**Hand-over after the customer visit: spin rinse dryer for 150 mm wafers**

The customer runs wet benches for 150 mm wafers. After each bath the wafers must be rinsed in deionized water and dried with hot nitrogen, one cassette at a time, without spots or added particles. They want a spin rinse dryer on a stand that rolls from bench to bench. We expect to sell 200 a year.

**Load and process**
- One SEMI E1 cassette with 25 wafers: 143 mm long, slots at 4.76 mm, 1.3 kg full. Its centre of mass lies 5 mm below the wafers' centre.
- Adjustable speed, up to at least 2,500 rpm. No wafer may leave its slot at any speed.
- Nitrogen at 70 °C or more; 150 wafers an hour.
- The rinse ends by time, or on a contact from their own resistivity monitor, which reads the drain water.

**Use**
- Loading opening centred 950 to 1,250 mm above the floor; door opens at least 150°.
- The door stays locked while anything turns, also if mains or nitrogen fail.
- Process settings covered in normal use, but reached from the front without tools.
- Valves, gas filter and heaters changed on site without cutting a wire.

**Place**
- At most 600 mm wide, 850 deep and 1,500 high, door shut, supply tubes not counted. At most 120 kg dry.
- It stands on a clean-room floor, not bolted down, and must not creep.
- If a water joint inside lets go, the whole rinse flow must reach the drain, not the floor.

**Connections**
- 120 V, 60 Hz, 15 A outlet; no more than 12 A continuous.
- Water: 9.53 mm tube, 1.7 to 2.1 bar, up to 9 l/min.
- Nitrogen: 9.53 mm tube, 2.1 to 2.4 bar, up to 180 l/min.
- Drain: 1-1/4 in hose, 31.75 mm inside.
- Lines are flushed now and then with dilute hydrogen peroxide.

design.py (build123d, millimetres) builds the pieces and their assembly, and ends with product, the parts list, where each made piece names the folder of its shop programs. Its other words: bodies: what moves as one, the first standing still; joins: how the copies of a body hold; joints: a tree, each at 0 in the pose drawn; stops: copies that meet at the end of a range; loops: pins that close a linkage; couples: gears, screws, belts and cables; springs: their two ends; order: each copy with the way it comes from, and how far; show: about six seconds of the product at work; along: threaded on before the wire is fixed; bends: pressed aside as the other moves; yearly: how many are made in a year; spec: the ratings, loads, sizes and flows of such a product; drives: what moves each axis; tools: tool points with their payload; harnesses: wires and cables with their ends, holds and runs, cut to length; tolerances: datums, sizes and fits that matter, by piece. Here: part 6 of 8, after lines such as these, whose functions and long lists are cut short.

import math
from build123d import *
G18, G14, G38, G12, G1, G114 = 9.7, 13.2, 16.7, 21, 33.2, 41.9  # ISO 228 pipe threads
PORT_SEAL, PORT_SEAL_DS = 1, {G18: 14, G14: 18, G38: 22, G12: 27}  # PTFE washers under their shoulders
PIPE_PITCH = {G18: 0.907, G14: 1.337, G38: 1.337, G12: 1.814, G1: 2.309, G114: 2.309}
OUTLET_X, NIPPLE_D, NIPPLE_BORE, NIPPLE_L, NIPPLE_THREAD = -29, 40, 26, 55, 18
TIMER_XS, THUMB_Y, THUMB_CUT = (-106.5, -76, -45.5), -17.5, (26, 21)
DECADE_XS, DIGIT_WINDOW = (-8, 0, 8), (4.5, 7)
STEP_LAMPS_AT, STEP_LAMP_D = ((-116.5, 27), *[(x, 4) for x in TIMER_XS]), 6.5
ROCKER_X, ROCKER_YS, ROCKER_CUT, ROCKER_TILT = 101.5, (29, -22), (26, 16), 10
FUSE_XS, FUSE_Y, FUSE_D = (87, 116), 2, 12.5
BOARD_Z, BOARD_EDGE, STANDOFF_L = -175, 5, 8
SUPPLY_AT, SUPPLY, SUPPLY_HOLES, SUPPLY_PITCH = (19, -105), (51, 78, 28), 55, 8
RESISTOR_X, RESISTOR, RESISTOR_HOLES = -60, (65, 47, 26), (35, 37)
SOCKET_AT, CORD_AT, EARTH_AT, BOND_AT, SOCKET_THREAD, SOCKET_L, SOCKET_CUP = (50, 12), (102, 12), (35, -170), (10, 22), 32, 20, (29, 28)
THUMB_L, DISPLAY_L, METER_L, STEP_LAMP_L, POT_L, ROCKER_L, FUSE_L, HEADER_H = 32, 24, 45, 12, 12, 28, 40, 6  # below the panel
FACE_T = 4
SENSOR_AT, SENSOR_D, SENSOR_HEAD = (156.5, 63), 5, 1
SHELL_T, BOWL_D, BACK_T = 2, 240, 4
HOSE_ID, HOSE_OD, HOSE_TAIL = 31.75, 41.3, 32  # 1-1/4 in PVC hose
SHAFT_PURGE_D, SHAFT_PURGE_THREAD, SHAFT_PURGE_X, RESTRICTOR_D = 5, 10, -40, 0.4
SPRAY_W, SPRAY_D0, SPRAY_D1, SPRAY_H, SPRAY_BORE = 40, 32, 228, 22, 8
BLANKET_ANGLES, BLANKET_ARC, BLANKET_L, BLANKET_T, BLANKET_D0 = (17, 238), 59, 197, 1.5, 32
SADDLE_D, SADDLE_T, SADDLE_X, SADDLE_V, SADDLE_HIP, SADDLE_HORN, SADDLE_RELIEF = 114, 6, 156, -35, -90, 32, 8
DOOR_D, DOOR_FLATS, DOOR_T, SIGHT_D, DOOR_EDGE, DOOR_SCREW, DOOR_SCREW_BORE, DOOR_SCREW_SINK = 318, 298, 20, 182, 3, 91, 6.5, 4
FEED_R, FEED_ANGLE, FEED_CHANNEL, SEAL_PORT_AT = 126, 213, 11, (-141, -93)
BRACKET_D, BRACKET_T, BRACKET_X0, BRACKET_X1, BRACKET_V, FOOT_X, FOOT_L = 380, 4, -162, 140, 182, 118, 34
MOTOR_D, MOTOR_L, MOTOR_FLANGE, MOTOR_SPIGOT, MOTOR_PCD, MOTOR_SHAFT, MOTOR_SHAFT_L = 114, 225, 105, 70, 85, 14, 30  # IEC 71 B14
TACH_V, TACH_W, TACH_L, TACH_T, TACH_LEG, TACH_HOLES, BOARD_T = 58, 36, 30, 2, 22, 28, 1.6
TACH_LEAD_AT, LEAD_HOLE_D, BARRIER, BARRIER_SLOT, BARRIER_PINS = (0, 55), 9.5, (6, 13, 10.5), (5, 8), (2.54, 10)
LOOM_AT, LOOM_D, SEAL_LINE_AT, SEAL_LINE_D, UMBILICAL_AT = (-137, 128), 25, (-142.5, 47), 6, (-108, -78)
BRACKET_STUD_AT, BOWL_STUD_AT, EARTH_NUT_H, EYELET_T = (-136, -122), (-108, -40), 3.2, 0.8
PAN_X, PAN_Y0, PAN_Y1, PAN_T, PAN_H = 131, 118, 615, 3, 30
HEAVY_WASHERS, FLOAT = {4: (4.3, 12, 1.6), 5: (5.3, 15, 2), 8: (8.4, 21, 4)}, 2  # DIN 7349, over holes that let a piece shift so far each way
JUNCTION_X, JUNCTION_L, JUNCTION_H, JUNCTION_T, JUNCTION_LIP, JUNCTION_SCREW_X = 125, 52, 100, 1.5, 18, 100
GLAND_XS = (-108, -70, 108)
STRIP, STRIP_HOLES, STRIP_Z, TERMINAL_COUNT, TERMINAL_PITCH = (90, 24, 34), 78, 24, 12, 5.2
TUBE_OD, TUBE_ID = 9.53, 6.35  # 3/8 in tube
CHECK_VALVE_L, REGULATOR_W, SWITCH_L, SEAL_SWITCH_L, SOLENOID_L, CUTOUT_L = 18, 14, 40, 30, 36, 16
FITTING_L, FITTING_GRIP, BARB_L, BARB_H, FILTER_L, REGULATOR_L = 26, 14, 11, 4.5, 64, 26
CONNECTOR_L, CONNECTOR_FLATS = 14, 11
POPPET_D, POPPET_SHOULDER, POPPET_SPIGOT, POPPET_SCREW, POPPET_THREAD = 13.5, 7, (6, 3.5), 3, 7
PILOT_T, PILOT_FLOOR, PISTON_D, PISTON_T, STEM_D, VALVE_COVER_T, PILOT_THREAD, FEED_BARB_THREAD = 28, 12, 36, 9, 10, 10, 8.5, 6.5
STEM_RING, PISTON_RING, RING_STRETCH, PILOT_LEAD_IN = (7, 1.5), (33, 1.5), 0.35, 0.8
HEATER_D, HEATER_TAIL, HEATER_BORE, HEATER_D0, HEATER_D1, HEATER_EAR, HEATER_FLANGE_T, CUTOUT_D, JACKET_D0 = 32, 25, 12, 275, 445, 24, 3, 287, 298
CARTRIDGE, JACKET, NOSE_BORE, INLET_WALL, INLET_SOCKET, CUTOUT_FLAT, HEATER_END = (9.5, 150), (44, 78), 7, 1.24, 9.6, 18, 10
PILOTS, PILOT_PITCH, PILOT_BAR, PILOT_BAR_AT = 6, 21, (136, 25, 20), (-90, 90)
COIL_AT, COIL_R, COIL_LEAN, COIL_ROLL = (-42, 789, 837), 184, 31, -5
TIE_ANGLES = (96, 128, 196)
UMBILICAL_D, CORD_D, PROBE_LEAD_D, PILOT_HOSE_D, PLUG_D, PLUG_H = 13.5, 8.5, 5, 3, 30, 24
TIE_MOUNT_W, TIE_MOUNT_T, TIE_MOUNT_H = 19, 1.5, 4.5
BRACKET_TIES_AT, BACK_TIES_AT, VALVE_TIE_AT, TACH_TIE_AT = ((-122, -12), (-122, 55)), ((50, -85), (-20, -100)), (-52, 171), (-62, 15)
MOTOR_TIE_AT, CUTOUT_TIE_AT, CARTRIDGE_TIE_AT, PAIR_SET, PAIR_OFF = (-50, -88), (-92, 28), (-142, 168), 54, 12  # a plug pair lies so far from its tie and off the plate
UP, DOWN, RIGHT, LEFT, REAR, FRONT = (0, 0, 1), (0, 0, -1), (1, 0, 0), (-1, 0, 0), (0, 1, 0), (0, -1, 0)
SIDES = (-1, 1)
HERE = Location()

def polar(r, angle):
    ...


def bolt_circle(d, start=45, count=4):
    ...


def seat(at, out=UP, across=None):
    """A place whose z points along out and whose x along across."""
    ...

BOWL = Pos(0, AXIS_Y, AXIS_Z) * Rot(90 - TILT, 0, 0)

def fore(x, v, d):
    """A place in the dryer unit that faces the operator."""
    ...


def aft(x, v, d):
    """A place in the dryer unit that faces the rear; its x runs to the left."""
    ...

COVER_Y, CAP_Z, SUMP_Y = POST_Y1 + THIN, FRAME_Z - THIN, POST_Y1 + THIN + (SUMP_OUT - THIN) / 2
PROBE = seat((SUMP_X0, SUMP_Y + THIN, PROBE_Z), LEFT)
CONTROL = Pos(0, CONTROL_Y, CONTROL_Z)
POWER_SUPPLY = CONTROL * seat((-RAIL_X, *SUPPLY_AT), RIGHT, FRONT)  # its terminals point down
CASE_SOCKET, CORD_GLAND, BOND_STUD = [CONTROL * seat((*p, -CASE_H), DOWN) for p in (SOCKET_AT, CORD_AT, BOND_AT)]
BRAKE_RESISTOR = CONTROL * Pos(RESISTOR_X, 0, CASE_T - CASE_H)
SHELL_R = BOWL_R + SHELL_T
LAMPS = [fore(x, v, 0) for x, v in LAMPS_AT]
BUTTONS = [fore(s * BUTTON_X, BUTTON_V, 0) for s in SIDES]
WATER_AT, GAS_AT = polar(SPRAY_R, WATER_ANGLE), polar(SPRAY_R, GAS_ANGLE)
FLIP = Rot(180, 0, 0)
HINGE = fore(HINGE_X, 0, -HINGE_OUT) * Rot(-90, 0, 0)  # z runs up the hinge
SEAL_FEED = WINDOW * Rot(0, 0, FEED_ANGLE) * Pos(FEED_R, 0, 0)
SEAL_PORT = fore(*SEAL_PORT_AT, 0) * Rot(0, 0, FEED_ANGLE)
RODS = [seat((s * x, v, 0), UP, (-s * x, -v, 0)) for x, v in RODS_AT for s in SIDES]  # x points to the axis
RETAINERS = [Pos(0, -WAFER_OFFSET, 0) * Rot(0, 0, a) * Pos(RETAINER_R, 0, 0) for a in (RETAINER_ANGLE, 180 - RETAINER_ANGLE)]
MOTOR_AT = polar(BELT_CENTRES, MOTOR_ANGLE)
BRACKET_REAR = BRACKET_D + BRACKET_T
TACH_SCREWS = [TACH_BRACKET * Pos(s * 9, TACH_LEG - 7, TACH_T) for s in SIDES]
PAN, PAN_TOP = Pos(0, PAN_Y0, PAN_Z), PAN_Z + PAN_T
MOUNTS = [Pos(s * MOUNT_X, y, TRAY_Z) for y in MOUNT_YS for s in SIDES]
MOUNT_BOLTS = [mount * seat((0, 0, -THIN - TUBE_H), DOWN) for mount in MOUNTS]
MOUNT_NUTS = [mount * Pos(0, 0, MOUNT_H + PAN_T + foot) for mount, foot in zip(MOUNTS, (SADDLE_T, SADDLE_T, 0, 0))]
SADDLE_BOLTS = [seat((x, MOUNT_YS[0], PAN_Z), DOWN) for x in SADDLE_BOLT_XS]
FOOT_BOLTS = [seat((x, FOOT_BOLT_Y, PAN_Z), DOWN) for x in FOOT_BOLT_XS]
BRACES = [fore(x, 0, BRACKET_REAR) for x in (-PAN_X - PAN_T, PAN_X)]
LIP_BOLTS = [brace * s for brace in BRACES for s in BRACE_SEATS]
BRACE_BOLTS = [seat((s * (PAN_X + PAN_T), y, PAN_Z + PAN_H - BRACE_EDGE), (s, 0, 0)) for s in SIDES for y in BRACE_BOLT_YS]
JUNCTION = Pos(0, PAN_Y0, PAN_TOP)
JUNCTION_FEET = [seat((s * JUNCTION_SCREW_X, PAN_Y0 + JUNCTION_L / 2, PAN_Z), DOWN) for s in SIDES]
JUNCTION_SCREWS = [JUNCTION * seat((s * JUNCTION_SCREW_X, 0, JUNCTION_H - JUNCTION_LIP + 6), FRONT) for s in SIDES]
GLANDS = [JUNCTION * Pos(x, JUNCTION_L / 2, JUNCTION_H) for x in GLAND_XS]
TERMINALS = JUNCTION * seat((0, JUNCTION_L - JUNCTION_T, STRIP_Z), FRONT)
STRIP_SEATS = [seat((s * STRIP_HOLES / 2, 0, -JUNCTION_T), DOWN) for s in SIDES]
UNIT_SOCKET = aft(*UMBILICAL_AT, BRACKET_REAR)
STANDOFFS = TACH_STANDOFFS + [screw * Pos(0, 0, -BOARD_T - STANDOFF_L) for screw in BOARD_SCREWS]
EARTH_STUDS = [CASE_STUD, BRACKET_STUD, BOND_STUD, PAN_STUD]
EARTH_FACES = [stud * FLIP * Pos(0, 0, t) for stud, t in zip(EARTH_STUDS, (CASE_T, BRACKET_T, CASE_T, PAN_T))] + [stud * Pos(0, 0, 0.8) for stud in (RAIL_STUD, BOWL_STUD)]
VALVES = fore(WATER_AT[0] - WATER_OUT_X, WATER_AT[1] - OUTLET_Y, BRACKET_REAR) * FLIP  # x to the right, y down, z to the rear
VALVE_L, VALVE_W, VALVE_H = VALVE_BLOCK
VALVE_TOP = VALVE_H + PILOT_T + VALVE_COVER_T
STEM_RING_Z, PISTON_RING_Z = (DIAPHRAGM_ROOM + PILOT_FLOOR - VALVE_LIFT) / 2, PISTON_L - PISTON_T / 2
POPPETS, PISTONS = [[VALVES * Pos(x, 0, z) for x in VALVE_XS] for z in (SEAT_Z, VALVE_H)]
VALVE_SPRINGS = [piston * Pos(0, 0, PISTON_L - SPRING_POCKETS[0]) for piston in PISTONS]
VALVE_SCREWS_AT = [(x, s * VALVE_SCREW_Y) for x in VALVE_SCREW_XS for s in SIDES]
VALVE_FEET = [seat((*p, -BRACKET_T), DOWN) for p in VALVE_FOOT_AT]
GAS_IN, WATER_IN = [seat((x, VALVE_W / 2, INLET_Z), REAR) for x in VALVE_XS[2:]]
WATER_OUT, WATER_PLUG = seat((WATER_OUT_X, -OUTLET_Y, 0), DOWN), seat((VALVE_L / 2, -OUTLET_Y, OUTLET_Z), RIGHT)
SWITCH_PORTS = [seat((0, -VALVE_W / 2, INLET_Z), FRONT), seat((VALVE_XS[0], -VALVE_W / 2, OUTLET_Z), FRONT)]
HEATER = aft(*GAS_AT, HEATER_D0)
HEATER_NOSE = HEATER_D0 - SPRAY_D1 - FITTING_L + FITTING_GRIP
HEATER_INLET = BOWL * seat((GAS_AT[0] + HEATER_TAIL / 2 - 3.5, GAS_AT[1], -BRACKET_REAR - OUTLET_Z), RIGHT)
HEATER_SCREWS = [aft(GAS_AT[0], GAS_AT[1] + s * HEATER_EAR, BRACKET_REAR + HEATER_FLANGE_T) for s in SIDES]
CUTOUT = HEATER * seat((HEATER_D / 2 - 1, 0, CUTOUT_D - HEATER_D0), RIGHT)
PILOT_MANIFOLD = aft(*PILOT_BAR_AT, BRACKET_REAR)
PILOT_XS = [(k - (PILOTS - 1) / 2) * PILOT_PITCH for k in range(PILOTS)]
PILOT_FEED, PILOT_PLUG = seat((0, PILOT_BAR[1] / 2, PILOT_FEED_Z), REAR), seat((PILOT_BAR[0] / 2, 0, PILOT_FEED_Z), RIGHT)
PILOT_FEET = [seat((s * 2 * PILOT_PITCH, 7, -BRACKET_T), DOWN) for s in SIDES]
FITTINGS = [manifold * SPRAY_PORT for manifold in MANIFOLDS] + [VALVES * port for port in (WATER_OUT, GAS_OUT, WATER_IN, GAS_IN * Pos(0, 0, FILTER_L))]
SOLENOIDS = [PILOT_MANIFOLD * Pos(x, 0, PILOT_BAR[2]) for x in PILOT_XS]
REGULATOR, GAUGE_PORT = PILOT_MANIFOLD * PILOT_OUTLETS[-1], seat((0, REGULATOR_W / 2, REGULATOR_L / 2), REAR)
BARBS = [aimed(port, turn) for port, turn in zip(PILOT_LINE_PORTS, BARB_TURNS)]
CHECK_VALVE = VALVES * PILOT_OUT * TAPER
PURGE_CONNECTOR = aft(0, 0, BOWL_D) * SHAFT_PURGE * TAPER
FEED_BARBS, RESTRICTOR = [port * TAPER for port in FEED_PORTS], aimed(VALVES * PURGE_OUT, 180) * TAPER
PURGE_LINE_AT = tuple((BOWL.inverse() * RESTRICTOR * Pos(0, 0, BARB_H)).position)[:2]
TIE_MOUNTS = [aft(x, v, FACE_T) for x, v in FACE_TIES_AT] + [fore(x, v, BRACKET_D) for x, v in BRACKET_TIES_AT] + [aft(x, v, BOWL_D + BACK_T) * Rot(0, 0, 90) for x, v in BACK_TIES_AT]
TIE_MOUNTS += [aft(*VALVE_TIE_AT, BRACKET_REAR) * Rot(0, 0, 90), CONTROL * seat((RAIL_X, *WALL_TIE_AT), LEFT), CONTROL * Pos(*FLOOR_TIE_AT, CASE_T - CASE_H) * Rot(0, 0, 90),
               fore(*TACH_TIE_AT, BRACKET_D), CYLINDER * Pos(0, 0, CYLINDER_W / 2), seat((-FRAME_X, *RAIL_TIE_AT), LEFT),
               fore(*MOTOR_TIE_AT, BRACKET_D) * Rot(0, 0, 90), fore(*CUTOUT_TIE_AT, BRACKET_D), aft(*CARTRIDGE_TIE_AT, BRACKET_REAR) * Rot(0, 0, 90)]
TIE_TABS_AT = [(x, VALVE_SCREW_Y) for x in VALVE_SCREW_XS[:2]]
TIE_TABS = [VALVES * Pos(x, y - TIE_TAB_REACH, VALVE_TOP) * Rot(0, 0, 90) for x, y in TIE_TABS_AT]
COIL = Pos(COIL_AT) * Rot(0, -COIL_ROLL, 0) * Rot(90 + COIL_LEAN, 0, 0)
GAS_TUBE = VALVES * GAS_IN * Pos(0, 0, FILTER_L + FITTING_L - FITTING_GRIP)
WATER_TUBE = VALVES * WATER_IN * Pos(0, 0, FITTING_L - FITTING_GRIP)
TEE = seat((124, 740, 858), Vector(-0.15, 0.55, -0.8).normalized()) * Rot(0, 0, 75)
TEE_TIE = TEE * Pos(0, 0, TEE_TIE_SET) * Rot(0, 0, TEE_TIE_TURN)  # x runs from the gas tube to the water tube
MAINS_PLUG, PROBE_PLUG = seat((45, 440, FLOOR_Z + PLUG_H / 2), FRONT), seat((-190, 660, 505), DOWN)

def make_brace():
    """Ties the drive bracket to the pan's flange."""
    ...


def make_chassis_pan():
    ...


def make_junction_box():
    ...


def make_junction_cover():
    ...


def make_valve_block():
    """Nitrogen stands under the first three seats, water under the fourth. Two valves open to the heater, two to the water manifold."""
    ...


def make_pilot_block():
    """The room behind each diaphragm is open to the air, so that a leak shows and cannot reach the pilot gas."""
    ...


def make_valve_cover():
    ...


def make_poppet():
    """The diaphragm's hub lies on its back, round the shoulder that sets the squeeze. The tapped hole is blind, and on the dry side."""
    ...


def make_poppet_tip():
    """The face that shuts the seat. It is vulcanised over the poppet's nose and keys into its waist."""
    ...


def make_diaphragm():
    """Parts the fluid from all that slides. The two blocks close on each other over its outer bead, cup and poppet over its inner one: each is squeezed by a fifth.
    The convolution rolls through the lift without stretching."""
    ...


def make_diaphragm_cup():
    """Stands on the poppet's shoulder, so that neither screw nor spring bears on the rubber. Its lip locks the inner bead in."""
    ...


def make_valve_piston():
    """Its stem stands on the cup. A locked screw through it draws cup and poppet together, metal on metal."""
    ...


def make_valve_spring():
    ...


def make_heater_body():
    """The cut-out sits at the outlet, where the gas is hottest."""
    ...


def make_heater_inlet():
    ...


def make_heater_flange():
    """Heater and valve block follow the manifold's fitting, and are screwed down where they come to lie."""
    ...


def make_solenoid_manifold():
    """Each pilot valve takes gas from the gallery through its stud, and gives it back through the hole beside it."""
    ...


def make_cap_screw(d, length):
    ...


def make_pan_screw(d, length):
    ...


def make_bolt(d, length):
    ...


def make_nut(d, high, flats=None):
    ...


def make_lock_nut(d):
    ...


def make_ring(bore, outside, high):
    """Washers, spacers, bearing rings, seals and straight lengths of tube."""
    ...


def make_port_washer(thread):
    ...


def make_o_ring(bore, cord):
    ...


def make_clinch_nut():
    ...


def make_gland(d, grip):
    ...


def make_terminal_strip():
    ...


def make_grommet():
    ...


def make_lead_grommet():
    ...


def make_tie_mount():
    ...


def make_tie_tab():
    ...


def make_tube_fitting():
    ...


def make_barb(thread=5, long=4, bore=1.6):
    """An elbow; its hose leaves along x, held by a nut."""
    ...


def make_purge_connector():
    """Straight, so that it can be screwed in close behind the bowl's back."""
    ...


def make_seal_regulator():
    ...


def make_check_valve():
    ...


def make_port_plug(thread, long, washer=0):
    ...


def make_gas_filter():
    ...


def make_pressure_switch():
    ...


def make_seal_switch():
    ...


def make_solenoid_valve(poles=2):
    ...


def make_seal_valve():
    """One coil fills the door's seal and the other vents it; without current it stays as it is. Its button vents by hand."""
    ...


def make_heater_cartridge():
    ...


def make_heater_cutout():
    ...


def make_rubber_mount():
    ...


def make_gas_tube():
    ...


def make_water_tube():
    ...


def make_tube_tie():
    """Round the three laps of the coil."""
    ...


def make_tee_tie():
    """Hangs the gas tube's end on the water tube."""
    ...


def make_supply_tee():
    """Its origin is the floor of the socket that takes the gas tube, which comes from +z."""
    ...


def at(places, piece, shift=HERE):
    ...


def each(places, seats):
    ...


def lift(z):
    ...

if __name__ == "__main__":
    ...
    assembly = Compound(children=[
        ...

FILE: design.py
        *at(STANDOFFS, make_pan_screw(3, 6), lift(STANDOFF_L + BOARD_T)),  # Board screw
        *at(TACH_SCREWS, make_cap_screw(4, 8)),  # Bracket screw

        PAN * make_chassis_pan(),  # Chassis pan-1
        *at(SADDLE_BOLTS, make_bolt(6, 10)),  # Saddle bolt
        *at(FOOT_BOLTS + LIP_BOLTS, make_bolt(6, 16)),  # Foot bolt
        *at(FOOT_BOLTS + LIP_BOLTS, make_lock_nut(6), lift(-PAN_T - BRACKET_T) * FLIP),  # Foot nut
        *at(BRACES, make_brace()),  # Brace
        *at(BRACE_BOLTS, make_bolt(6, 16)),  # Brace bolt
        *at(BRACE_BOLTS, make_lock_nut(6), lift(-2 * PAN_T) * FLIP),  # Brace nut
        *at(MOUNTS, make_rubber_mount()),  # Shock mount
        *at(MOUNT_BOLTS, make_ring(*HEAVY_WASHERS[8])),  # Mount washer
        *at(MOUNT_BOLTS, make_bolt(8, 45), lift(HEAVY_WASHERS[8][2])),  # Mount bolt
        *at(MOUNT_NUTS, make_lock_nut(8)),  # Mount nut
        JUNCTION * make_junction_box(),  # Junction box-1
        JUNCTION * make_junction_cover(),  # Junction cover-1
        *at([s * lift(-PAN_T) for s in JUNCTION_FEET] + [s * lift(-JUNCTION_T) for s in JUNCTION_SCREWS], make_clinch_nut(), lift(-JUNCTION_T) * FLIP),  # Clinch nut
        *at(JUNCTION_FEET + JUNCTION_SCREWS + each([TERMINALS], STRIP_SEATS), make_pan_screw(4, 8)),  # Junction screw
        *at(GLANDS, make_gland(12, 5.4)),  # Gland
        *at(GLANDS, make_nut(12, 5, 15), lift(-JUNCTION_T) * FLIP),  # Gland nut
        TERMINALS * make_terminal_strip(),  # Terminal strip-1
        *at(TIE_MOUNTS, make_tie_mount()),  # Tie mount
        fore(*LOOM_AT, BRACKET_D) * make_grommet(),  # Grommet-1
        *at([fore(*hole, BRACKET_D) for hole in (TACH_LEAD_AT, PURGE_LINE_AT)], make_lead_grommet()),  # Lead grommet

        VALVES * make_valve_block(),  # Valve block-1
        *at(POPPETS, make_diaphragm()),  # Diaphragm
        VALVES * lift(VALVE_H) * make_pilot_block(),  # Pilot block-1
        VALVES * lift(VALVE_H + PILOT_T) * make_valve_cover(),  # Valve cover-1
        *at(POPPETS, make_poppet()),  # Poppet
        *at(POPPETS, make_poppet_tip()),  # Poppet tip
        *at(POPPETS, make_diaphragm_cup()),  # Diaphragm cup
        *at(PISTONS, make_valve_piston()),  # Valve piston
        *at(PISTONS, make_o_ring(*STEM_RING), lift(STEM_RING_Z)),  # Stem ring
        *at(PISTONS, make_o_ring(*PISTON_RING), lift(PISTON_RING_Z)),  # Piston ring
        *at(VALVE_SPRINGS, make_ring(3.2, 7, 0.5)),  # Poppet washer
        *at(VALVE_SPRINGS, make_cap_screw(POPPET_SCREW, 20), lift(0.5)),  # Poppet screw
        *at(VALVE_SPRINGS, make_valve_spring()),  # Valve spring
        *at(TIE_TABS, make_tie_tab()),  # Tie tab
        *at([VALVES * Pos(*p, VALVE_TOP + (TIE_MOUNT_T if p in TIE_TABS_AT else 0)) for p in VALVE_SCREWS_AT], make_cap_screw(4, 50)),  # Valve screw
        *at(each([VALVES], VALVE_FEET), make_ring(*HEAVY_WASHERS[5])),  # Valve foot washer
        *at(each([VALVES], VALVE_FEET), make_cap_screw(5, 16), lift(HEAVY_WASHERS[5][2])),  # Valve foot screw
        *at([*FITTINGS, VALVES * GAS_IN], make_port_washer(G14)),  # Fitting washer
        *at(each([VALVES], [*SWITCH_PORTS, WATER_PLUG]), make_port_washer(G18)),  # Port washer
        VALVES * WATER_PLUG * make_port_plug(G18, 7, PORT_SEAL),  # Port plug-1
        VALVES * GAS_IN * make_gas_filter(),  # Gas filter-1
        *at(each([VALVES], SWITCH_PORTS), make_pressure_switch()),  # Pressure switch
        *at(FITTINGS, make_tube_fitting()),  # Tube fitting

        aft(*WATER_AT, HEATER_D0 - HEATER_NOSE) * make_ring(TUBE_ID, TUBE_OD, BRACKET_REAR - SPRAY_D1 - 2 * (FITTING_L - FITTING_GRIP)),  # Rinse tube-1
        HEATER * make_heater_body(),  # Heater body-1
        aft(*GAS_AT, JACKET_D0) * make_ring(HEATER_D, *JACKET),  # Heater jacket-1
        HEATER_INLET * make_heater_inlet(),  # Heater inlet-1
        aft(*GAS_AT, BRACKET_REAR) * make_heater_flange(),  # Heater flange-1
        *at(HEATER_SCREWS, make_ring(*HEAVY_WASHERS[4])),  # Heater washer
        *at(HEATER_SCREWS, make_cap_screw(4, 10), lift(HEAVY_WASHERS[4][2])),  # Heater screw
        aft(*GAS_AT, HEATER_D1) * make_port_washer(G38),  # Cartridge washer-1
        aft(*GAS_AT, HEATER_D1) * make_heater_cartridge(),  # Heater cartridge-1
        CUTOUT * make_heater_cutout(),  # Heater cutout-1
        PILOT_MANIFOLD * make_solenoid_manifold(),  # Solenoid manifold-1
        *at(SOLENOIDS[:-1], make_solenoid_valve()),  # Solenoid valve
        SOLENOIDS[-1] * make_seal_valve(),  # Seal valve-1
        *at(each([PILOT_MANIFOLD], PILOT_FEET), make_cap_screw(4, 10)),  # Solenoid screw
        PILOT_MANIFOLD * PILOT_PLUG * make_port_plug(5, 4),  # Gallery plug-1
        *at(BARBS, make_barb()),  # Barb
        *at(FEED_BARBS, make_barb(G18, FEED_BARB_THREAD)),  # Feed barb
        PURGE_CONNECTOR * make_purge_connector(),  # Purge connector-1
        RESTRICTOR * make_barb(G18, FEED_BARB_THREAD, RESTRICTOR_D),  # Purge restrictor-1
        CHECK_VALVE * make_check_valve(),  # Check valve-1
        REGULATOR * make_seal_regulator(),  # Seal regulator-1
        REGULATOR * GAUGE_PORT * make_seal_switch(),  # Seal switch-1
        GAS_TUBE * make_gas_tube(),  # Gas tube-1
        WATER_TUBE * make_water_tube(),  # Water tube-1
        *at([COIL * Rot(0, 0, a) * seat((COIL_R, 0, 0), FRONT) for a in TIE_ANGLES], make_tube_tie()),  # Tube tie
        TEE_TIE * make_tee_tie(),  # Tee tie-1
        TEE * make_supply_tee(),  # Supply tee-1
    ])


# ---------------------------------------------------------------- product

def made(material, finish, *names, **more):
    return {name: {"folder": name.lower().replace(" ", "_"), "material": material, "finish": finish, **more} for name in names}


def standard(name, finish="stainless steel"):
    return {"bought": name, "finish": finish}


def locked(name):
    """A screw of what turns or shakes."""
    return standard(f"{name} with locking patch")


def heavy_washer(size, grams):
    return unit("heavy washer {} x {} x {}, DIN 7349".format(*HEAVY_WASHERS[size]), SS304, BRUSHED, grams)


def unit(name, material, finish, grams, *threads, **more):
    return {"bought": name, "material": material, "finish": finish, "grams": grams, **({"threads": list(threads)} if threads else {}), **more}


def thread(male, d, z0, z1, pitch=None, place=HERE):
    pitch = pitch or {3: 0.5, 4: 0.7, 5: 0.8, 6: 1, 8: 1.25, **PIPE_PITCH}[d]
    return {"male": male, "d": d, "pitch": pitch, "from": point(place * lift(z0)), "to": point(place * lift(z1))}


def point(place):
    return [round(c, 3) for c in place.position]


def way(place, sign=1):
    return [round(sign * c, 6) for c in Plane(place).z_dir]


def copies(name, last, first=1):
    return [f"{name}-{k}" for k in range(first, last + 1)]


def joined(how, to, *others):
    return [[other, to, how] for other in others]


def put(what, side=None, travel=60):
    step = {"put": [what] if isinstance(what, str) else what}
    return {**step, "from": list(side), "travel": travel} if side else step


def led(what, *moves):
    return {**put(what), "path": [[round(c, 3) for c in move] for move in moves]}


def laid(what, how):
    return {**put(what), "in_place": how}


def group(name, *group_steps):
    return {"group": name, "steps": list(group_steps)}


def joint(name, kind, on, moves, place, span=None, **more):
    return {"name": name, "type": kind, "on": on, "moves": moves, "at": point(place), "axis": way(place), **({"range": span} if span else {}), **more}


OUT, BACK, FACE_UP, FACE_DOWN = way(BOWL), way(BOWL, -1), way(HINGE), way(HINGE, -1)
BLANKET_WAYS = [way(BOWL * Rot(0, 0, a) * seat((0, 0, 0), RIGHT)) for a in BLANKET_ANGLES]
WHITE, BRUSHED, NATURAL, BLACK, MILKY = "#f1f1f3 plastic", "stainless steel", "#e8e1cf plastic", "black plastic", "#cfd6ec plastic"
SS304, SS316L, AL6061, AL5052 = "stainless steel 304", "stainless steel 316L", "aluminium 6061-T6", "aluminium 5052-H32"
HANDS, VALVE_NAMES, KNOB_NAMES, ROCKER_NAMES = ("left", "right"), ("dry", "bleed", "purge", "rinse"), ("rinse speed", "first dry speed", "second dry speed"), ("monitor", "power")
CAGE_BARS, RETAINER_BARS = [*copies("Rotor rod", len(RODS)), "Keel rod-1"], copies("Wafer retainer", len(RETAINERS))
CASTER = "swivel castor with a brake that locks wheel and swivel, wheel 50, plate 60 x 60, 60 kg"
LATCH = "lift-and-turn compression latch 38 x 84"
PIANO_HINGE = "piano hinge 421 long, pin 5, stainless"
DC_MOTOR = "permanent-magnet DC motor 90 V 373 W 2500 rpm, B14 face"
CYLINDER_UNIT = "single-acting pneumatic cylinder 32 x 25, spring return, non-rotating rod"
BUTTON = "push button switch 19 mm, momentary changeover, 24 V 2 A"
POT = "potentiometer 10k with knurled shaft"
CELL = "resistivity cell G1/2, 0 to 20 megohm cm, with lead and moulded plug"
ROCKER = "rocker switch 125 V 16 A, snap-in"
PUSH_WHEELS = "push-wheel switch, 3 BCD decades with diodes, snap-in"
PANEL_METER = "edgewise panel meter 1 mA, snap-in"
DECADES, METER_PARTS = len(TIMER_XS) * len(DECADE_XS), ["Speed meter-1", "Meter dial-1", "Meter lens-1"]


# ---------------------------------------------------------------- hoses and wiring

def end(copy, by, place, pitch=None):
    """An end that leaves along the place's z; its wires stand side by side along x."""
    return {"on": copy, "by": by, "at": point(place), "out": way(place), **({"row": way(place * Rot(0, 90, 0)), "pitch": pitch} if pitch else {})}


def earth_end(k, toward):
    stud = [*copies("Earth stud", len(EARTH_STUDS)), "Frame earth stud-1", "Bowl earth stud-1"][k - 1]
    return {**end(stud, "ring M4", seat((EARTH_FACES[k - 1] * lift(EARTH_NUT_H)).position, toward)), "row": way(EARTH_FACES[k - 1])}


def plug(board, ref, **more):
    return {"board": f"{board} board-1", "ref": ref, **more}


def under(copy, by, at, deep, pitch, turn=0):
    """An end on the back of a unit in the controller's panels."""
    return end(copy, by, CONTROL * Pos(*at, -deep) * FLIP * Rot(0, 0, turn), pitch)


def socket_poles(copy, socket, first, last):
    back = socket * lift(-SOCKET_CUP[1]) * FLIP
    poles = {str(k): back * Pos(SOCKET_POLES[k - 1]) for k in range(first, last + 1)}
    middle = sum((pole.position for pole in poles.values()), Vector()) / len(poles)
    return {**end(copy, "solder", seat(middle, Plane(back).z_dir)), "pins": {k: point(pole) for k, pole in poles.items()}}


def in_case(x, y, z):
    return point(CONTROL * Pos(x, y, z))


def fork(x, y, z, along):
    return {"at": in_case(x, y, z), "along": list(along)}


def signals(nets, start, finish, first=1, size="AWG26"):
    """A wire for each net, from the pins of start, counted from first, to those of finish."""
    colour = lambda net: {"+24V": "red", "+5V": "orange", "GND": "black"}.get(net, "grey")
    return [[net, f"{start}.{first + k}", f"{finish}.{k + 1}", f"{size} {colour(net)}", 0.2 if net[0] == "+" else 0.05] for k, net in enumerate(nets)]


def panel_lead(name, unit_end, ref, nets, length, *through, size="AWG26"):
    return {"name": name, "after": "Case screw-9", "ends": {"unit": unit_end, "logic": plug("Logic", ref, keyed="each lead reaches only its own header")},
            "runs": [dressed("unit", length, *[in_case(*p) for p in through], "logic")], "wires": signals(nets, "logic", "unit", size=size)}


def terminals(first, last, level):
    middle = ((first + last - TERMINAL_COUNT - 1) / 2) * TERMINAL_PITCH
    return end("Terminal strip-1", "ferrule", TERMINALS * seat((middle, STRIP[1] / 2, level), REAR), TERMINAL_PITCH)


def via(x, v, d):
    return point(fore(x, v, d))


def breakout(x, v, d, along):
    return {"at": via(x, v, d), "along": list(along)}


def splice(x, v, d, along):
    """A crimp splice under shrink sleeve, where a loom branches."""
    return {"by": "splice", **breakout(x, v, d, along)}


def inline(place, mate):
    """One half of a sealed plug pair for 250 V; its wires leave along the place's z."""
    return {"by": "Deutsch 2", "at": point(place), "out": way(place), "row": way(place * Rot(0, 90, 0)), "mates": mate, "keyed": OWN_PLUG}


def unit_plug(copy, by, place):
    return {**end(copy, by, place), "row": way(place * Rot(0, 90, 0)), "keyed": OWN_PLUG}


def unit_lead(key, copy, start, wires, amps, length, *through):
    """A unit's own two wires, cut to length and crimped into their half of a plug pair."""
    name, pair = PLUG_PAIRS[key]
    return {"name": name, "after": "Junction screw-1", "ends": {"unit": end(copy, "lead", start, 4), "plug": inline(pair, f"Dryer loom.{key}")},
            "runs": [sleeved("unit", length, *[via(*p) for p in through], "plug")], "wires": [[net, f"plug.{k}", f"unit.{k}", size, amps] for k, (net, size) in enumerate(wires, 1)]}


def tie(k, bundle, piece="Tie mount", places=TIE_MOUNTS):
    return {"tie": f"{piece}-{k}", "at": point(places[k - 1] * lift(TIE_MOUNT_H + bundle / 2)), "along": way(places[k - 1] * Rot(90, 0, 0))}


def tab_tie(k, bundle):
    return tie(k, bundle, "Tie tab", TIE_TABS)


def gland(copy, place):
    return {"by": copy, "at": point(place * lift(10)), "along": list(UP)}


def in_box(x, z):
    return point(JUNCTION * Pos(x, JUNCTION_L / 2, z))


def dressed(*run):
    return {"via": list(run), "dressed": True}


def sleeved(*run):
    return {**dressed(*run), "cover": "grey sleeve"}


def wrapped(*run):
    return {**dressed(*run), "cover": "grey spiral"}


def barb(k):
    return f"Barb-{k}", BARBS[k - 1] * BARB_TIP


def feed_barb(k):
    return f"Feed barb-{k}", FEED_BARBS[k - 1] * BARB_TIP


def pilot_line(name, start, finish, *run, after="Solenoid screw-1", kind="green PU hose 3x2", **holds):
    return {"name": name, "after": after, "ends": {"a": end(start[0], "fitting", start[1]), "b": end(finish[0], "fitting", finish[1])}, "holds": holds,
            "runs": [["a", *[via(*p) if isinstance(p, tuple) else p for p in run], "b"]], "cables": [{"kind": kind, "d": PILOT_HOSE_D, "from": "a", "to": "b"}]}


BARB_TIP = seat((BARB_L, 0, BARB_H), RIGHT)
PILOT_LINES = [
    pilot_line("Dry pilot", barb(1), feed_barb(2), 90, (-40, 76, 445), (-34, 92, 466)),
    pilot_line("Bleed pilot", barb(2), feed_barb(3), 140, (-48, 74, 450), (-18, 88, 476)),
    pilot_line("Purge pilot", barb(3), feed_barb(4), 130, (-66, 76, 452), (-60, 110, 477), "cover", 110, (5, 105, 482), cover=tab_tie(1, PILOT_HOSE_D)),
    pilot_line("Rinse pilot", barb(4), feed_barb(5), 150, (-80, 73, 456), (-68, 110, 483), "pair", 40, "cover", 105, (55, 106, 477),
               pair=tab_tie(1, 3 * PILOT_HOSE_D), cover=tab_tie(2, PILOT_HOSE_D)),
    pilot_line("Positioner line", barb(5), barb(8), 107, (-122, 60, 446), "cylinder", 88, (-126, -32, 468), (-140, -32, 468), cylinder=tie(14, PILOT_HOSE_D)),
    pilot_line("Seal line", barb(6), ("Bulkhead barb-1", SEAL_PORT * lift(-FACE_T - BARB_L) * FLIP), 420, (-152, 30, 300), (-162, -22, 200), (-162, -70, SADDLE_D), (-152, -92, 50)),
    pilot_line("Pilot feed", feed_barb(1), barb(7), 36),
    pilot_line("Shaft purge", ("Purge restrictor-1", RESTRICTOR * BARB_TIP), ("Purge connector-1", PURGE_CONNECTOR * lift(CONNECTOR_L)), 160,
               (*PURGE_LINE_AT, 368), (3, 104, 285), kind="white PFA hose 3x2"),
    pilot_line("Door seal tube", ("Bulkhead barb-1", SEAL_PORT * BARB_TIP), ("Seal elbow-1", SEAL_FEED * BARB_TIP), 100,
               (-162, -107, -10), (-168, -108, -25), (-156, -100, -26), (*polar(DOOR_D / 2, FEED_ANGLE), -14), after="Jam nut-1"),
]
PILOT_LINES[-2]["ends"]["a"]["after"] = "Purge restrictor-1"  # pushed on before the valves go onto the bracket
PILOT_LINES[-1]["ends"]["b"]["after"] = "Seal elbow-1"  # pushed on before the window goes onto the door ring

UMBILICAL = {
    "name": "Umbilical", "after": "Cover screw-1",
    "ends": {"controller": end("Umbilical socket-1", "M40 28", CASE_SOCKET * lift(SOCKET_L)), "dryer": end("Umbilical socket-2", "M40 28", UNIT_SOCKET * lift(SOCKET_L))},
    "holds": {"hose": {"tie": "Outlet hose-1", "at": [OUTLET_X - (HOSE_OD + UMBILICAL_D) / 2, SUMP_Y, 570], "along": list(UP)}},
    "runs": [["dryer", 455, [-92, 635, 935], [-92, 690, 875], [-108, 705, 790], [-88, 680, 660], "hose", 1130, [-42, 650, 380], [-20, 590, 200], [-18, 505, 120],
              [-55, 415, 114], [-70, 330, 114], [-30, 262, 114], [45, 222, 128], [78, 172, 195], [55, 145, 300], "controller"]],
    "cables": [{"kind": "grey umbilical 28x0.75 cable", "d": UMBILICAL_D, "from": "controller", "to": "dryer", "amps": 5}]}

MAINS_CORD = {
    "name": "Mains cord", "after": "@power",
    "ends": {"plug": end("Mains plug-1", "mould", MAINS_PLUG * FLIP), "strip": {"on": "Cord gland-1", "by": "strip", "at": point(CORD_GLAND * lift(-9)), "along": list(UP)},
             "switch": under("Rocker switch-2", "spade 6.3", (ROCKER_X + 8, ROCKER_YS[1]), ROCKER_L, 9, 90), "earth": earth_end(1, UP)},
    "holds": {"gland": gland("Cord gland-1", CORD_GLAND), "wall": tie(11, 8)},
    "runs": [["plug", 1400, [60, 505, 112], [115, 535, 111], [165, 490, 111], [165, 380, 111], [122, 325, 111], [82, 375, 111], [88, 480, 120], [135, 520, 121], [176, 470, 120],
              [174, 340, 113], [160, 240, 125], [135, 165, 230], [104, 143, 380], "gland", 19, "strip"],
             dressed("strip", 72, "wall", 100, in_case(116, 4, -85), "switch"), dressed("wall", 147, in_case(121, 14, -78), in_case(121, 37, -78), "earth")],
    "cables": [{"kind": "black 3x2.5 mains cord", "d": CORD_D, "from": "plug", "to": "strip",
                "cores": [["L", "1", "1", "black", 12.5], ["N", "2", "2", "white", 12.5], ["PE", "3", "3", "green-yellow"]]}],
    "wires": [["L", "strip.1", "switch.1", "2.5 mm2 black", 12.5], ["N", "strip.2", "switch.2", "2.5 mm2 white", 12.5], ["PE", "strip.3", "earth.1", "2.5 mm2 green-yellow"]]}

PROBE_LEAD = {
    "name": "Probe lead",
    "ends": {"probe": end("Resistivity probe-1", "lead", PROBE * lift(36)), "plug": end("Probe plug-1", "mould", PROBE_PLUG * FLIP)},
    "runs": [["probe", 365, [-135, 674, 801], [-163, 674, 788], [-190, 666, 730], [-196, 660, 600], "plug"]],
    "cables": [{"kind": "grey 4x0.25 screened cable", "d": PROBE_LEAD_D, "from": "probe", "to": "plug", "amps": 0.01}]}

SOLENOID_NETS = ("DRY", "BLEED", "PURGE", "RINSE", "UPRIGHT", "SEAL")
LAMP_NAMES = ("Heater", "Power", "Door", "Hold")
FACE_NETS = (*[f"{name.upper()}_LAMP" for name in LAMP_NAMES], "START", "STOP", "DOOR_SHUT")
VALVE_NETS, TACH_NETS = ("+24V", *SOLENOID_NETS, "UNSEAL", "GAS_ON"), ("+5V", "GND", "TACH")
HEATER_NETS = ("N", "N", "N", "L_BLANKET", "L_BLANKET", "L_GAS")
COIL_NETS = ("DOOR_SHUT", "RUN_COIL", "BLANKET_COIL", "+24V", "GAS_COIL")
FIRING_NETS = ("ZERO", "FIRE", "AMPS", "GND", "+24V", "DOOR_SHUT", "BRAKE_COIL")
THUMB_NETS = [("BCD1", "BCD2", "BCD4", "BCD8", *[f"DIGIT{3 * k + digit}" for digit in (1, 2, 3)]) for k in range(3)]
DISPLAY_NETS = ("+5V", "GND", "DATA", "CLOCK", "LATCH")
STEP_NETS = [net for k in (1, 2, 3, 4) for net in (f"STEP{k}", "GND")]
DIAL_NETS = [net for k in (1, 2, 3) for net in ("GND", f"SET{k}", "+5V")] + ["METER", "GND"]
MONITOR_NETS, PURITY_NETS = ("MANUAL", "GND", "AUTO"), ("PURE", "GND")
LIVE, NEUTRAL, EARTH = "1 mm2 black", "1 mm2 white", "1.5 mm2 green-yellow"
SIGNAL_WIRE = "AWG24 PTFE 600 V"  # it shares its looms with mains wires
SOCKET_POLES = [polar(12, 20 * k) for k in range(-4, 5)] + [(x - 7.5, y) for x, y in (*bolt_circle(10, 0, 12), *bolt_circle(5, 0, 6), (0, 0))]  # power and signal poles stand 10 apart
BLANKET_LEADS = [fore(0, 0, BLANKET_D0 + BLANKET_L - 8) * Rot(0, 0, a - BLANKET_ARC / 2 + 4) * seat((SHELL_R + BLANKET_T + 1.5, 0, 0), DOWN, REAR) for a in BLANKET_ANGLES]
MOTOR_LEADS = fore(*MOTOR_AT, BRACKET_D - 70) * Rot(0, 0, 60) * seat((MOTOR_D / 2, 0, 0), RIGHT)
HOT_LIVE, HOT_NEUTRAL, SWITCH_WIRE = "0.75 mm2 black silicone 600 V", "0.75 mm2 white silicone 600 V", "AWG22 PTFE 600 V yellow"
MOTOR_WIRES, BLANKET_WIRES = (("A+", "1 mm2 600 V red"), ("A-", "1 mm2 600 V blue")), (("L_BLANKET", HOT_LIVE), ("N", HOT_NEUTRAL))
OWN_PLUG = "each branch reaches only its own unit"
PLUG_PAIRS = {  # z points from the loom to the unit
    "motor": ("Motor lead", fore(*MOTOR_TIE_AT, BRACKET_D - PAIR_OFF) * seat((PAIR_SET, 0, 0), RIGHT, UP)),
    "blanket1": ("Upper blanket lead", fore(*BACK_TIES_AT[0], BOWL_D + BACK_T + PAIR_OFF) * seat((PAIR_SET, 0, 0), RIGHT, UP)),
    "blanket2": ("Lower blanket lead", fore(*BACK_TIES_AT[1], BOWL_D + BACK_T + PAIR_OFF) * seat((-PAIR_SET, 0, 0), LEFT, UP)),
    "cutout": ("Cutout lead", fore(*CUTOUT_TIE_AT, BRACKET_D - PAIR_OFF) * seat((0, PAIR_SET, 0), REAR, UP)),
    "cartridge": ("Cartridge lead", aft(-122, 162, 436))}

UNIT_LEADS = [
    unit_lead("motor", "Motor-1", MOTOR_LEADS, MOTOR_WIRES, 5, 175, (-25, -125, 312), (50, -100, 330), (56, -88, 366)),
    unit_lead("blanket1", "Blanket heater-1", BLANKET_LEADS[0], BLANKET_WIRES, 2.4, 105, (153, -26, 250), (152, -82, 256)),
    unit_lead("blanket2", "Blanket heater-2", BLANKET_LEADS[1], BLANKET_WIRES, 2.4, 68, (-131, -85, 252), (-120, -100, 256)),
    unit_lead("cutout", "Heater cutout-1", CUTOUT * lift(CUTOUT_L), (("L_GAS", HOT_LIVE), ("L_COOL", HOT_LIVE)), 3.1, 122, (-136, 146, 290), (-115, 120, 335), (-96, 118, 358)),
    unit_lead("cartridge", "Heater cartridge-1", aft(*GAS_AT, HEATER_D1 + 18), (("L_HEAT", HOT_LIVE), ("N", HOT_NEUTRAL)), 3.1, 70, (-88, 149, 482), (-118, 161, 482))]

DRYER_LOOM = {
    "name": "Dryer loom", "after": "Junction screw-1",
    "ends": {"socket": socket_poles("Umbilical socket-2", UNIT_SOCKET, 1, 28), "tach": plug("Tachometer", "J1", fitted_in_place=True),
             "earth": earth_end(2, FACE_UP), "bowl": earth_end(6, FACE_DOWN), "terminals": terminals(1, 9, 12),
             **{key: inline(pair * FLIP, f"{name}.plug") for key, (name, pair) in PLUG_PAIRS.items()},
             **{f"solenoid{k}": unit_plug(f"Solenoid valve-{k}", "JST PA 2", place * lift(SOLENOID_L)) for k, place in enumerate(SOLENOIDS[:-1], 1)},
             "solenoid6": unit_plug("Seal valve-1", "JST PA 3", SOLENOIDS[-1] * lift(SOLENOID_L)), "sealed": unit_plug("Seal switch-1", "JST PA 2", REGULATOR * GAUGE_PORT * lift(SEAL_SWITCH_L)),
             **{f"switch{k}": unit_plug(f"Pressure switch-{k}", "Deutsch 2", VALVES * port * lift(SWITCH_L)) for k, port in enumerate(SWITCH_PORTS, 1)},
             "front": splice(-116, -92, 290, OUT), **{f"pair{k}": splice(PILOT_BAR_AT[0] - PILOT_XS[2 * k - 1], 108, 468, RIGHT) for k in (1, 2, 3)}},
    "holds": {"fan": breakout(*UMBILICAL_AT, 330, OUT), "gland": gland("Gland-2", GLANDS[1]),
              "bracket1": tie(6, 7), "bracket2": tie(7, 7), "bracket3": tie(13, 3), "bracket4": tie(16, 7), "bracket5": tie(17, 5.5), "corner": tie(18, 6), "valves": tie(10, 5.5),
              "blankets": breakout(15, -92, 272, OUT), "back1": tie(8, 5.5), "back2": tie(9, 5.5), "rear": breakout(*LOOM_AT, 402, BACK), "switches": breakout(16, 200, 396, FACE_UP)},
    "runs": [sleeved("socket", 25, "fan"), sleeved("fan", 45, "front"), dressed("fan", 65, "earth"), dressed("front", 60, "bowl"),
             sleeved("fan", 94, via(-82, -86, 322), via(-72, -88, 366), "bracket4", 29, "motor"),
             sleeved("front", 151, via(-95, -86, 275), via(5, -90, 290), "blankets"), sleeved("blankets", 43, "back1", 29, "blanket1"), sleeved("blankets", 43, "back2", 29, "blanket2"),
             wrapped("front", 335, via(-150, -125, 225), via(-160, -135, SADDLE_D), via(-135, -140, 85), via(-85, -165, 70), "gland"), dressed("gland", 107, in_box(GLAND_XS[1], 78), "terminals"),
             sleeved("fan", 83, via(-122, -48, 345), "bracket1", 67, "bracket2", 109, via(-130, 100, 362), via(*LOOM_AT, 368), "rear"),
             sleeved("fan", 114, via(-85, -45, 350), "bracket3", 118, via(-45, 55, 366), via(-12, 56, 362), via(*TACH_LEAD_AT, 372), "tach"),
             sleeved("bracket1", 53, "bracket5", 29, "cutout"), sleeved("rear", 67, via(-150, 142, 412), via(-160, 162, 396), "corner", 32, "cartridge"),
             sleeved("corner", 94, via(-110, 178, 397), via(-80, 175, 398), "valves", 75, "switches"),
             sleeved("switches", 70, via(26, 238, 400), "switch1"), sleeved("switches", 72, via(10, 238, 404), "switch2"),
             dressed("rear", 72, via(-146, 118, 448), "pair3", 42, "pair2", 42, "pair1"), dressed("pair3", 65, via(-152, 80, 466), "sealed"),
             *[dressed(f"pair{(k + 1) // 2}", 40 if k % 2 else 34, f"solenoid{k}") for k in range(1, PILOTS + 1)]],
    "wires": [["PE", "socket.1", "earth.1", EARTH], ["PE", "earth.1", "bowl.1", EARTH],
              *[[net, f"socket.{1 + pin}", f"motor.{pin}", size, 5] for pin, (net, size) in enumerate(MOTOR_WIRES, 1)],
              *[[net, f"socket.{1 + 2 * k + pin}", f"blanket{k}.{pin}", size, 2.4] for k in (1, 2) for pin, (net, size) in enumerate(BLANKET_WIRES, 1)],
              ["L_GAS", "socket.8", "cutout.1", HOT_LIVE, 3.1], ["L_COOL", "cutout.2", "switch2.1", HOT_LIVE, 3.1],
              ["L_HEAT", "switch2.2", "cartridge.1", HOT_LIVE, 3.1], ["N", "socket.9", "cartridge.2", HOT_NEUTRAL, 3.1],
              ["+24V", "socket.10", "front.1", f"{SIGNAL_WIRE} red", 0.4], ["+24V", "pair3.1", "sealed.1", f"{SIGNAL_WIRE} red", 0.05],
              *[["+24V", f"{a}.1", f"{b}.1", f"{SIGNAL_WIRE} red", 0.2] for a, b in (("front", "pair3"), ("pair3", "pair2"), ("pair2", "pair1"))],
              *[["+24V", f"pair{(k + 1) // 2}.1", f"solenoid{k}.1", f"{SIGNAL_WIRE} red", 0.03] for k in range(1, PILOTS + 1)],
              *[[net, f"socket.{10 + k}", f"solenoid{k}.2", f"{SIGNAL_WIRE} violet", 0.03] for k, net in enumerate(SOLENOID_NETS, 1)],
              ["UNSEAL", "socket.17", "solenoid6.3", f"{SIGNAL_WIRE} brown", 0.03],
              ["SEALED", "sealed.2", "switch1.1", SWITCH_WIRE, 0.05], ["GAS_ON", "socket.18", "switch1.2", SWITCH_WIRE, 0.05],
              *[[net, f"socket.{17 + k}", f"terminals.{k}", f"{SIGNAL_WIRE} grey", 0.1] for k, net in enumerate(FACE_NETS, 2)],
              *[["+24V", "front.1", f"terminals.{k}", f"{SIGNAL_WIRE} red", 0.1] for k in (1, 9)], *signals(TACH_NETS, "socket", "tach", 26, SIGNAL_WIRE)]}

LEFT_LOOM = {
    "name": "Left face loom", "after": "Junction screw-1",
    "ends": {"terminals": terminals(1, 6, 26), "start": end("Button switch-1", "solder", BUTTONS[0] * lift(-42) * FLIP, 8), "lamps": splice(-140, 135, 56, FACE_UP),
             **{f"lamp{k}": end(f"{name} lamp-1", "lead", place * lift(-28) * FLIP, 3) for k, (name, place) in enumerate(zip(LAMP_NAMES, LAMPS), 1)}},
    "holds": {"gland": gland("Gland-1", GLANDS[0]), "low": breakout(-140, -132, 62, FACE_UP), "tie1": tie(1, 4), "tie2": tie(2, 4), "tie3": tie(3, 4)},
    "runs": [dressed("terminals", 151, in_box(-20, 62), in_box(GLAND_XS[0], 66), "gland"), sleeved("gland", 84, "low"), dressed("low", 32, "start"),
             dressed("low", 109, via(-166, -90, 28), "tie1", 90, "tie2", 62, via(-162, 77, 15), "tie3", 63, via(-144, 122, 28), "lamps"),
             dressed("lamps", 47, "lamp1"), dressed("lamps", 37, "lamp2"), dressed("lamps", 32, "lamp3"), dressed("lamps", 51, "lamp4")],
    "wires": [["+24V", "terminals.1", "start.1", "AWG24 red", 0.1], ["+24V", "start.1", "lamps.1", "AWG24 red", 0.08],
              *[["+24V", "lamps.1", f"lamp{k}.1", "AWG24 red", 0.02] for k in (1, 2, 3, 4)],
              *[[net, f"terminals.{k + 1}", f"lamp{k}.2", "AWG24 grey", 0.02] for k, net in enumerate(FACE_NETS[:4], 1)],
              ["START", "terminals.6", "start.2", "AWG24 green", 0.01]]}

RIGHT_LOOM = {
    "name": "Right face loom", "after": "Junction screw-1",
    "ends": {"terminals": terminals(7, 9, 26), "stop": end("Button switch-2", "solder", BUTTONS[1] * lift(-42) * FLIP, 8), "sensor": end("Door sensor-1", "lead", aft(*SENSOR_AT, 25), 2)},
    "holds": {"gland": gland("Gland-3", GLANDS[2]), "low": breakout(140, -132, 62, FACE_UP), "tie1": tie(4, 3), "tie2": tie(5, 3)},
    "runs": [dressed("terminals", 159, in_box(12, 62), in_box(GLAND_XS[2], 66), "gland"), wrapped("gland", 84, "low"), dressed("low", 32, "stop"), dressed("low", 73, "tie1", 100, "tie2", 69, via(164, 42, 36), "sensor")],
    "wires": [["STOP", "terminals.1", "stop.2", "AWG24 orange", 0.05], ["DOOR_SHUT", "terminals.2", "sensor.2", "AWG24 yellow", 0.05],
              ["+24V", "terminals.3", "stop.1", "AWG24 red", 0.1], ["+24V", "stop.1", "sensor.1", "AWG24 red", 0.05]]}

SUPPLY_TERMINALS = [POWER_SUPPLY * seat((k * SUPPLY_PITCH, SUPPLY[1] / 2 - 6, SUPPLY[2] / 2 + 2), REAR) for k in (-1, 1.5)]
RESISTOR_LUGS = [BRAKE_RESISTOR * Pos(s * (RESISTOR[0] / 2 + 9), 0, RESISTOR[2] / 2 + 1.5) for s in SIDES]

FUSE_LOOM = {
    "name": "Fuse loom", "after": "Case screw-9",
    "ends": {"switch": under("Rocker switch-2", "spade 6.3", (ROCKER_X - 8, ROCKER_YS[1]), ROCKER_L, 9, 90), "mains": plug("Relay", "J1", keyed="coding pins"),
             **{f"fuse{k}": under(f"Fuse holder-{k}", "solder", (x, FUSE_Y), FUSE_L, 7, 90) for k, x in enumerate(FUSE_XS, 1)}},
    "holds": {"fan": fork(94, 2, -90, DOWN)},
    "runs": [dressed("switch", 57, "fan"), dressed("fuse1", 50, "fan"), dressed("fuse2", 55, "fan"), dressed("fan", 47, "mains")],
    "wires": [["L_ON", "switch.1", "fuse1.1", LIVE, 5.4], ["L_MOTOR", "fuse1.2", "mains.1", LIVE, 5.4], ["N", "switch.2", "mains.2", NEUTRAL, 5.4],
              ["L_ON", "switch.1", "fuse2.1", "1.5 mm2 black", 7.9], ["L_HEATERS", "fuse2.2", "mains.4", LIVE, 4.8], ["N", "switch.2", "mains.3", "1.5 mm2 white", 7.9],
              ["L_ON", "fuse2.1", "mains.5", "1.5 mm2 black", 3.1]]}

POWER_LOOM = {
    "name": "Power loom", "after": "Case screw-9",
    "ends": {"branch": plug("Relay", "J2", keyed="coding pins"), "heaters": plug("Relay", "J3"),
             "bridge": plug("Speed", "J1"), "motor": plug("Speed", "J2", keyed="coding pins"), "socket": socket_poles("Umbilical socket-1", CASE_SOCKET, 1, 9),
             "earth": earth_end(3, FRONT), "supply": end("Power supply-1", "fork M3", SUPPLY_TERMINALS[0], SUPPLY_PITCH),
             **{f"brake{k}": end("Brake resistor-1", "solder", lug) for k, lug in enumerate(RESISTOR_LUGS, 1)}},
    "holds": {"relays": fork(66, 14, -142, LEFT), "drive": fork(12, 14, -150, LEFT), "floor": tie(12, 6)},
    "runs": [dressed("branch", 45, "relays", 55, "drive"), dressed("relays", 46, "heaters"), dressed("relays", 39, "socket"),
             dressed("drive", 42, "bridge"), dressed("drive", 43, "motor"), dressed("drive", 60, in_case(8, 0, -185), "earth"), dressed("drive", 54, "brake2"),
             dressed("drive", 62, in_case(2, 26, -180), "floor", 124, in_case(-70, 33, -190), in_case(-104, 30, -180), "supply"),
             dressed("floor", 116, in_case(-70, 30, -182), in_case(-95, 16, -170), "brake1")],
    "wires": [["L_RUN", "branch.1", "bridge.1", LIVE, 5], ["N", "branch.3", "bridge.2", NEUTRAL, 5],
              ["L_MOTOR", "branch.2", "supply.1", LIVE, 0.4], ["N", "branch.4", "supply.2", NEUTRAL, 0.4], ["PE", "earth.1", "supply.3", EARTH], ["PE", "earth.1", "socket.1", EARTH],
              ["A+", "motor.3", "socket.2", "1 mm2 red", 5], ["A-", "motor.1", "socket.3", "1 mm2 blue", 5],
              ["A-", "motor.2", "brake1.1", "0.75 mm2 blue silicone", 1], ["BRAKE", "motor.4", "brake2.1", "0.75 mm2 red silicone", 1],
              *[[net, f"heaters.{k}", f"socket.{pole}", NEUTRAL if net == "N" else LIVE, 3.1] for k, (net, pole) in enumerate(zip(HEATER_NETS, (5, 7, 9, 4, 6, 8)), 1)]]}

SIGNAL_LOOM = {
    "name": "Signal loom", "after": "Case screw-9",
    "ends": {"socket": socket_poles("Umbilical socket-1", CASE_SOCKET, 10, 28), "valves": plug("Logic", "J11"), "face": plug("Logic", "J12"), "tach": plug("Logic", "J13")},
    "holds": {"fan": fork(-30, 14, -140, LEFT)},
    "runs": [sleeved("socket", 116, in_case(44, 26, -160), in_case(15, 33, -142), "fan"), dressed("fan", 54, "valves"), dressed("fan", 70, "face"), dressed("fan", 46, "tach")],
    "wires": [wire for nets, name, pole in ((VALVE_NETS, "valves", 10), (FACE_NETS, "face", 19), (TACH_NETS, "tach", 26)) for wire in signals(nets, "socket", name, pole, SIGNAL_WIRE)]}

BOARD_LINKS = [
    {"name": f"{board} link", "after": "Case screw-9", "ends": {"logic": plug("Logic", logic), "board": plug(board, ref)},
     "runs": [sleeved("logic", length, *[in_case(*p) for p in through], "board")], "wires": signals(nets, "logic", "board", size=SIGNAL_WIRE)}
    for board, ref, logic, nets, length, through in (("Speed", "J3", "J9", FIRING_NETS, 93, [(-34, -8, -92), (-2, -10, -60)]),
                                                     ("Relay", "J4", "J10", COIL_NETS, 178, [(-36, 0, -116), (0, 6, -88), (66, -8, -78)]))]

SUPPLY_LEAD = {
    "name": "Supply lead", "after": "Case screw-9", "ends": {"supply": end("Power supply-1", "fork M3", SUPPLY_TERMINALS[1], SUPPLY_PITCH), "logic": plug("Logic", "J1")},
    "runs": [dressed("supply", 42, in_case(-102, 2, -160), "logic")],
    "wires": [["SUPPLY", "supply.2", "logic.1", "AWG20 PTFE 600 V red", 1], ["GND", "supply.1", "logic.2", "AWG20 PTFE 600 V black", 1]]}

STEP_LOOM = {
    "name": "Step lamp loom", "after": "Case screw-9",
    "ends": {"logic": plug("Logic", "J6"), **{f"lamp{k}": under(f"Step lamp-{k}", "lead", place, STEP_LAMP_L, 2.5) for k, place in enumerate(STEP_LAMPS_AT, 1)}},
    "holds": {"fan": fork(-94, 2, -58, DOWN)},
    "runs": [dressed("fan", 35, "logic"), *[dressed(f"lamp{k}", length, "fan") for k, length in enumerate((58, 48, 50, 68), 1)]],
    "wires": [wire for k in range(4) for wire in signals(STEP_NETS[2 * k:2 * k + 2], "logic", f"lamp{k + 1}", 2 * k + 1)]}
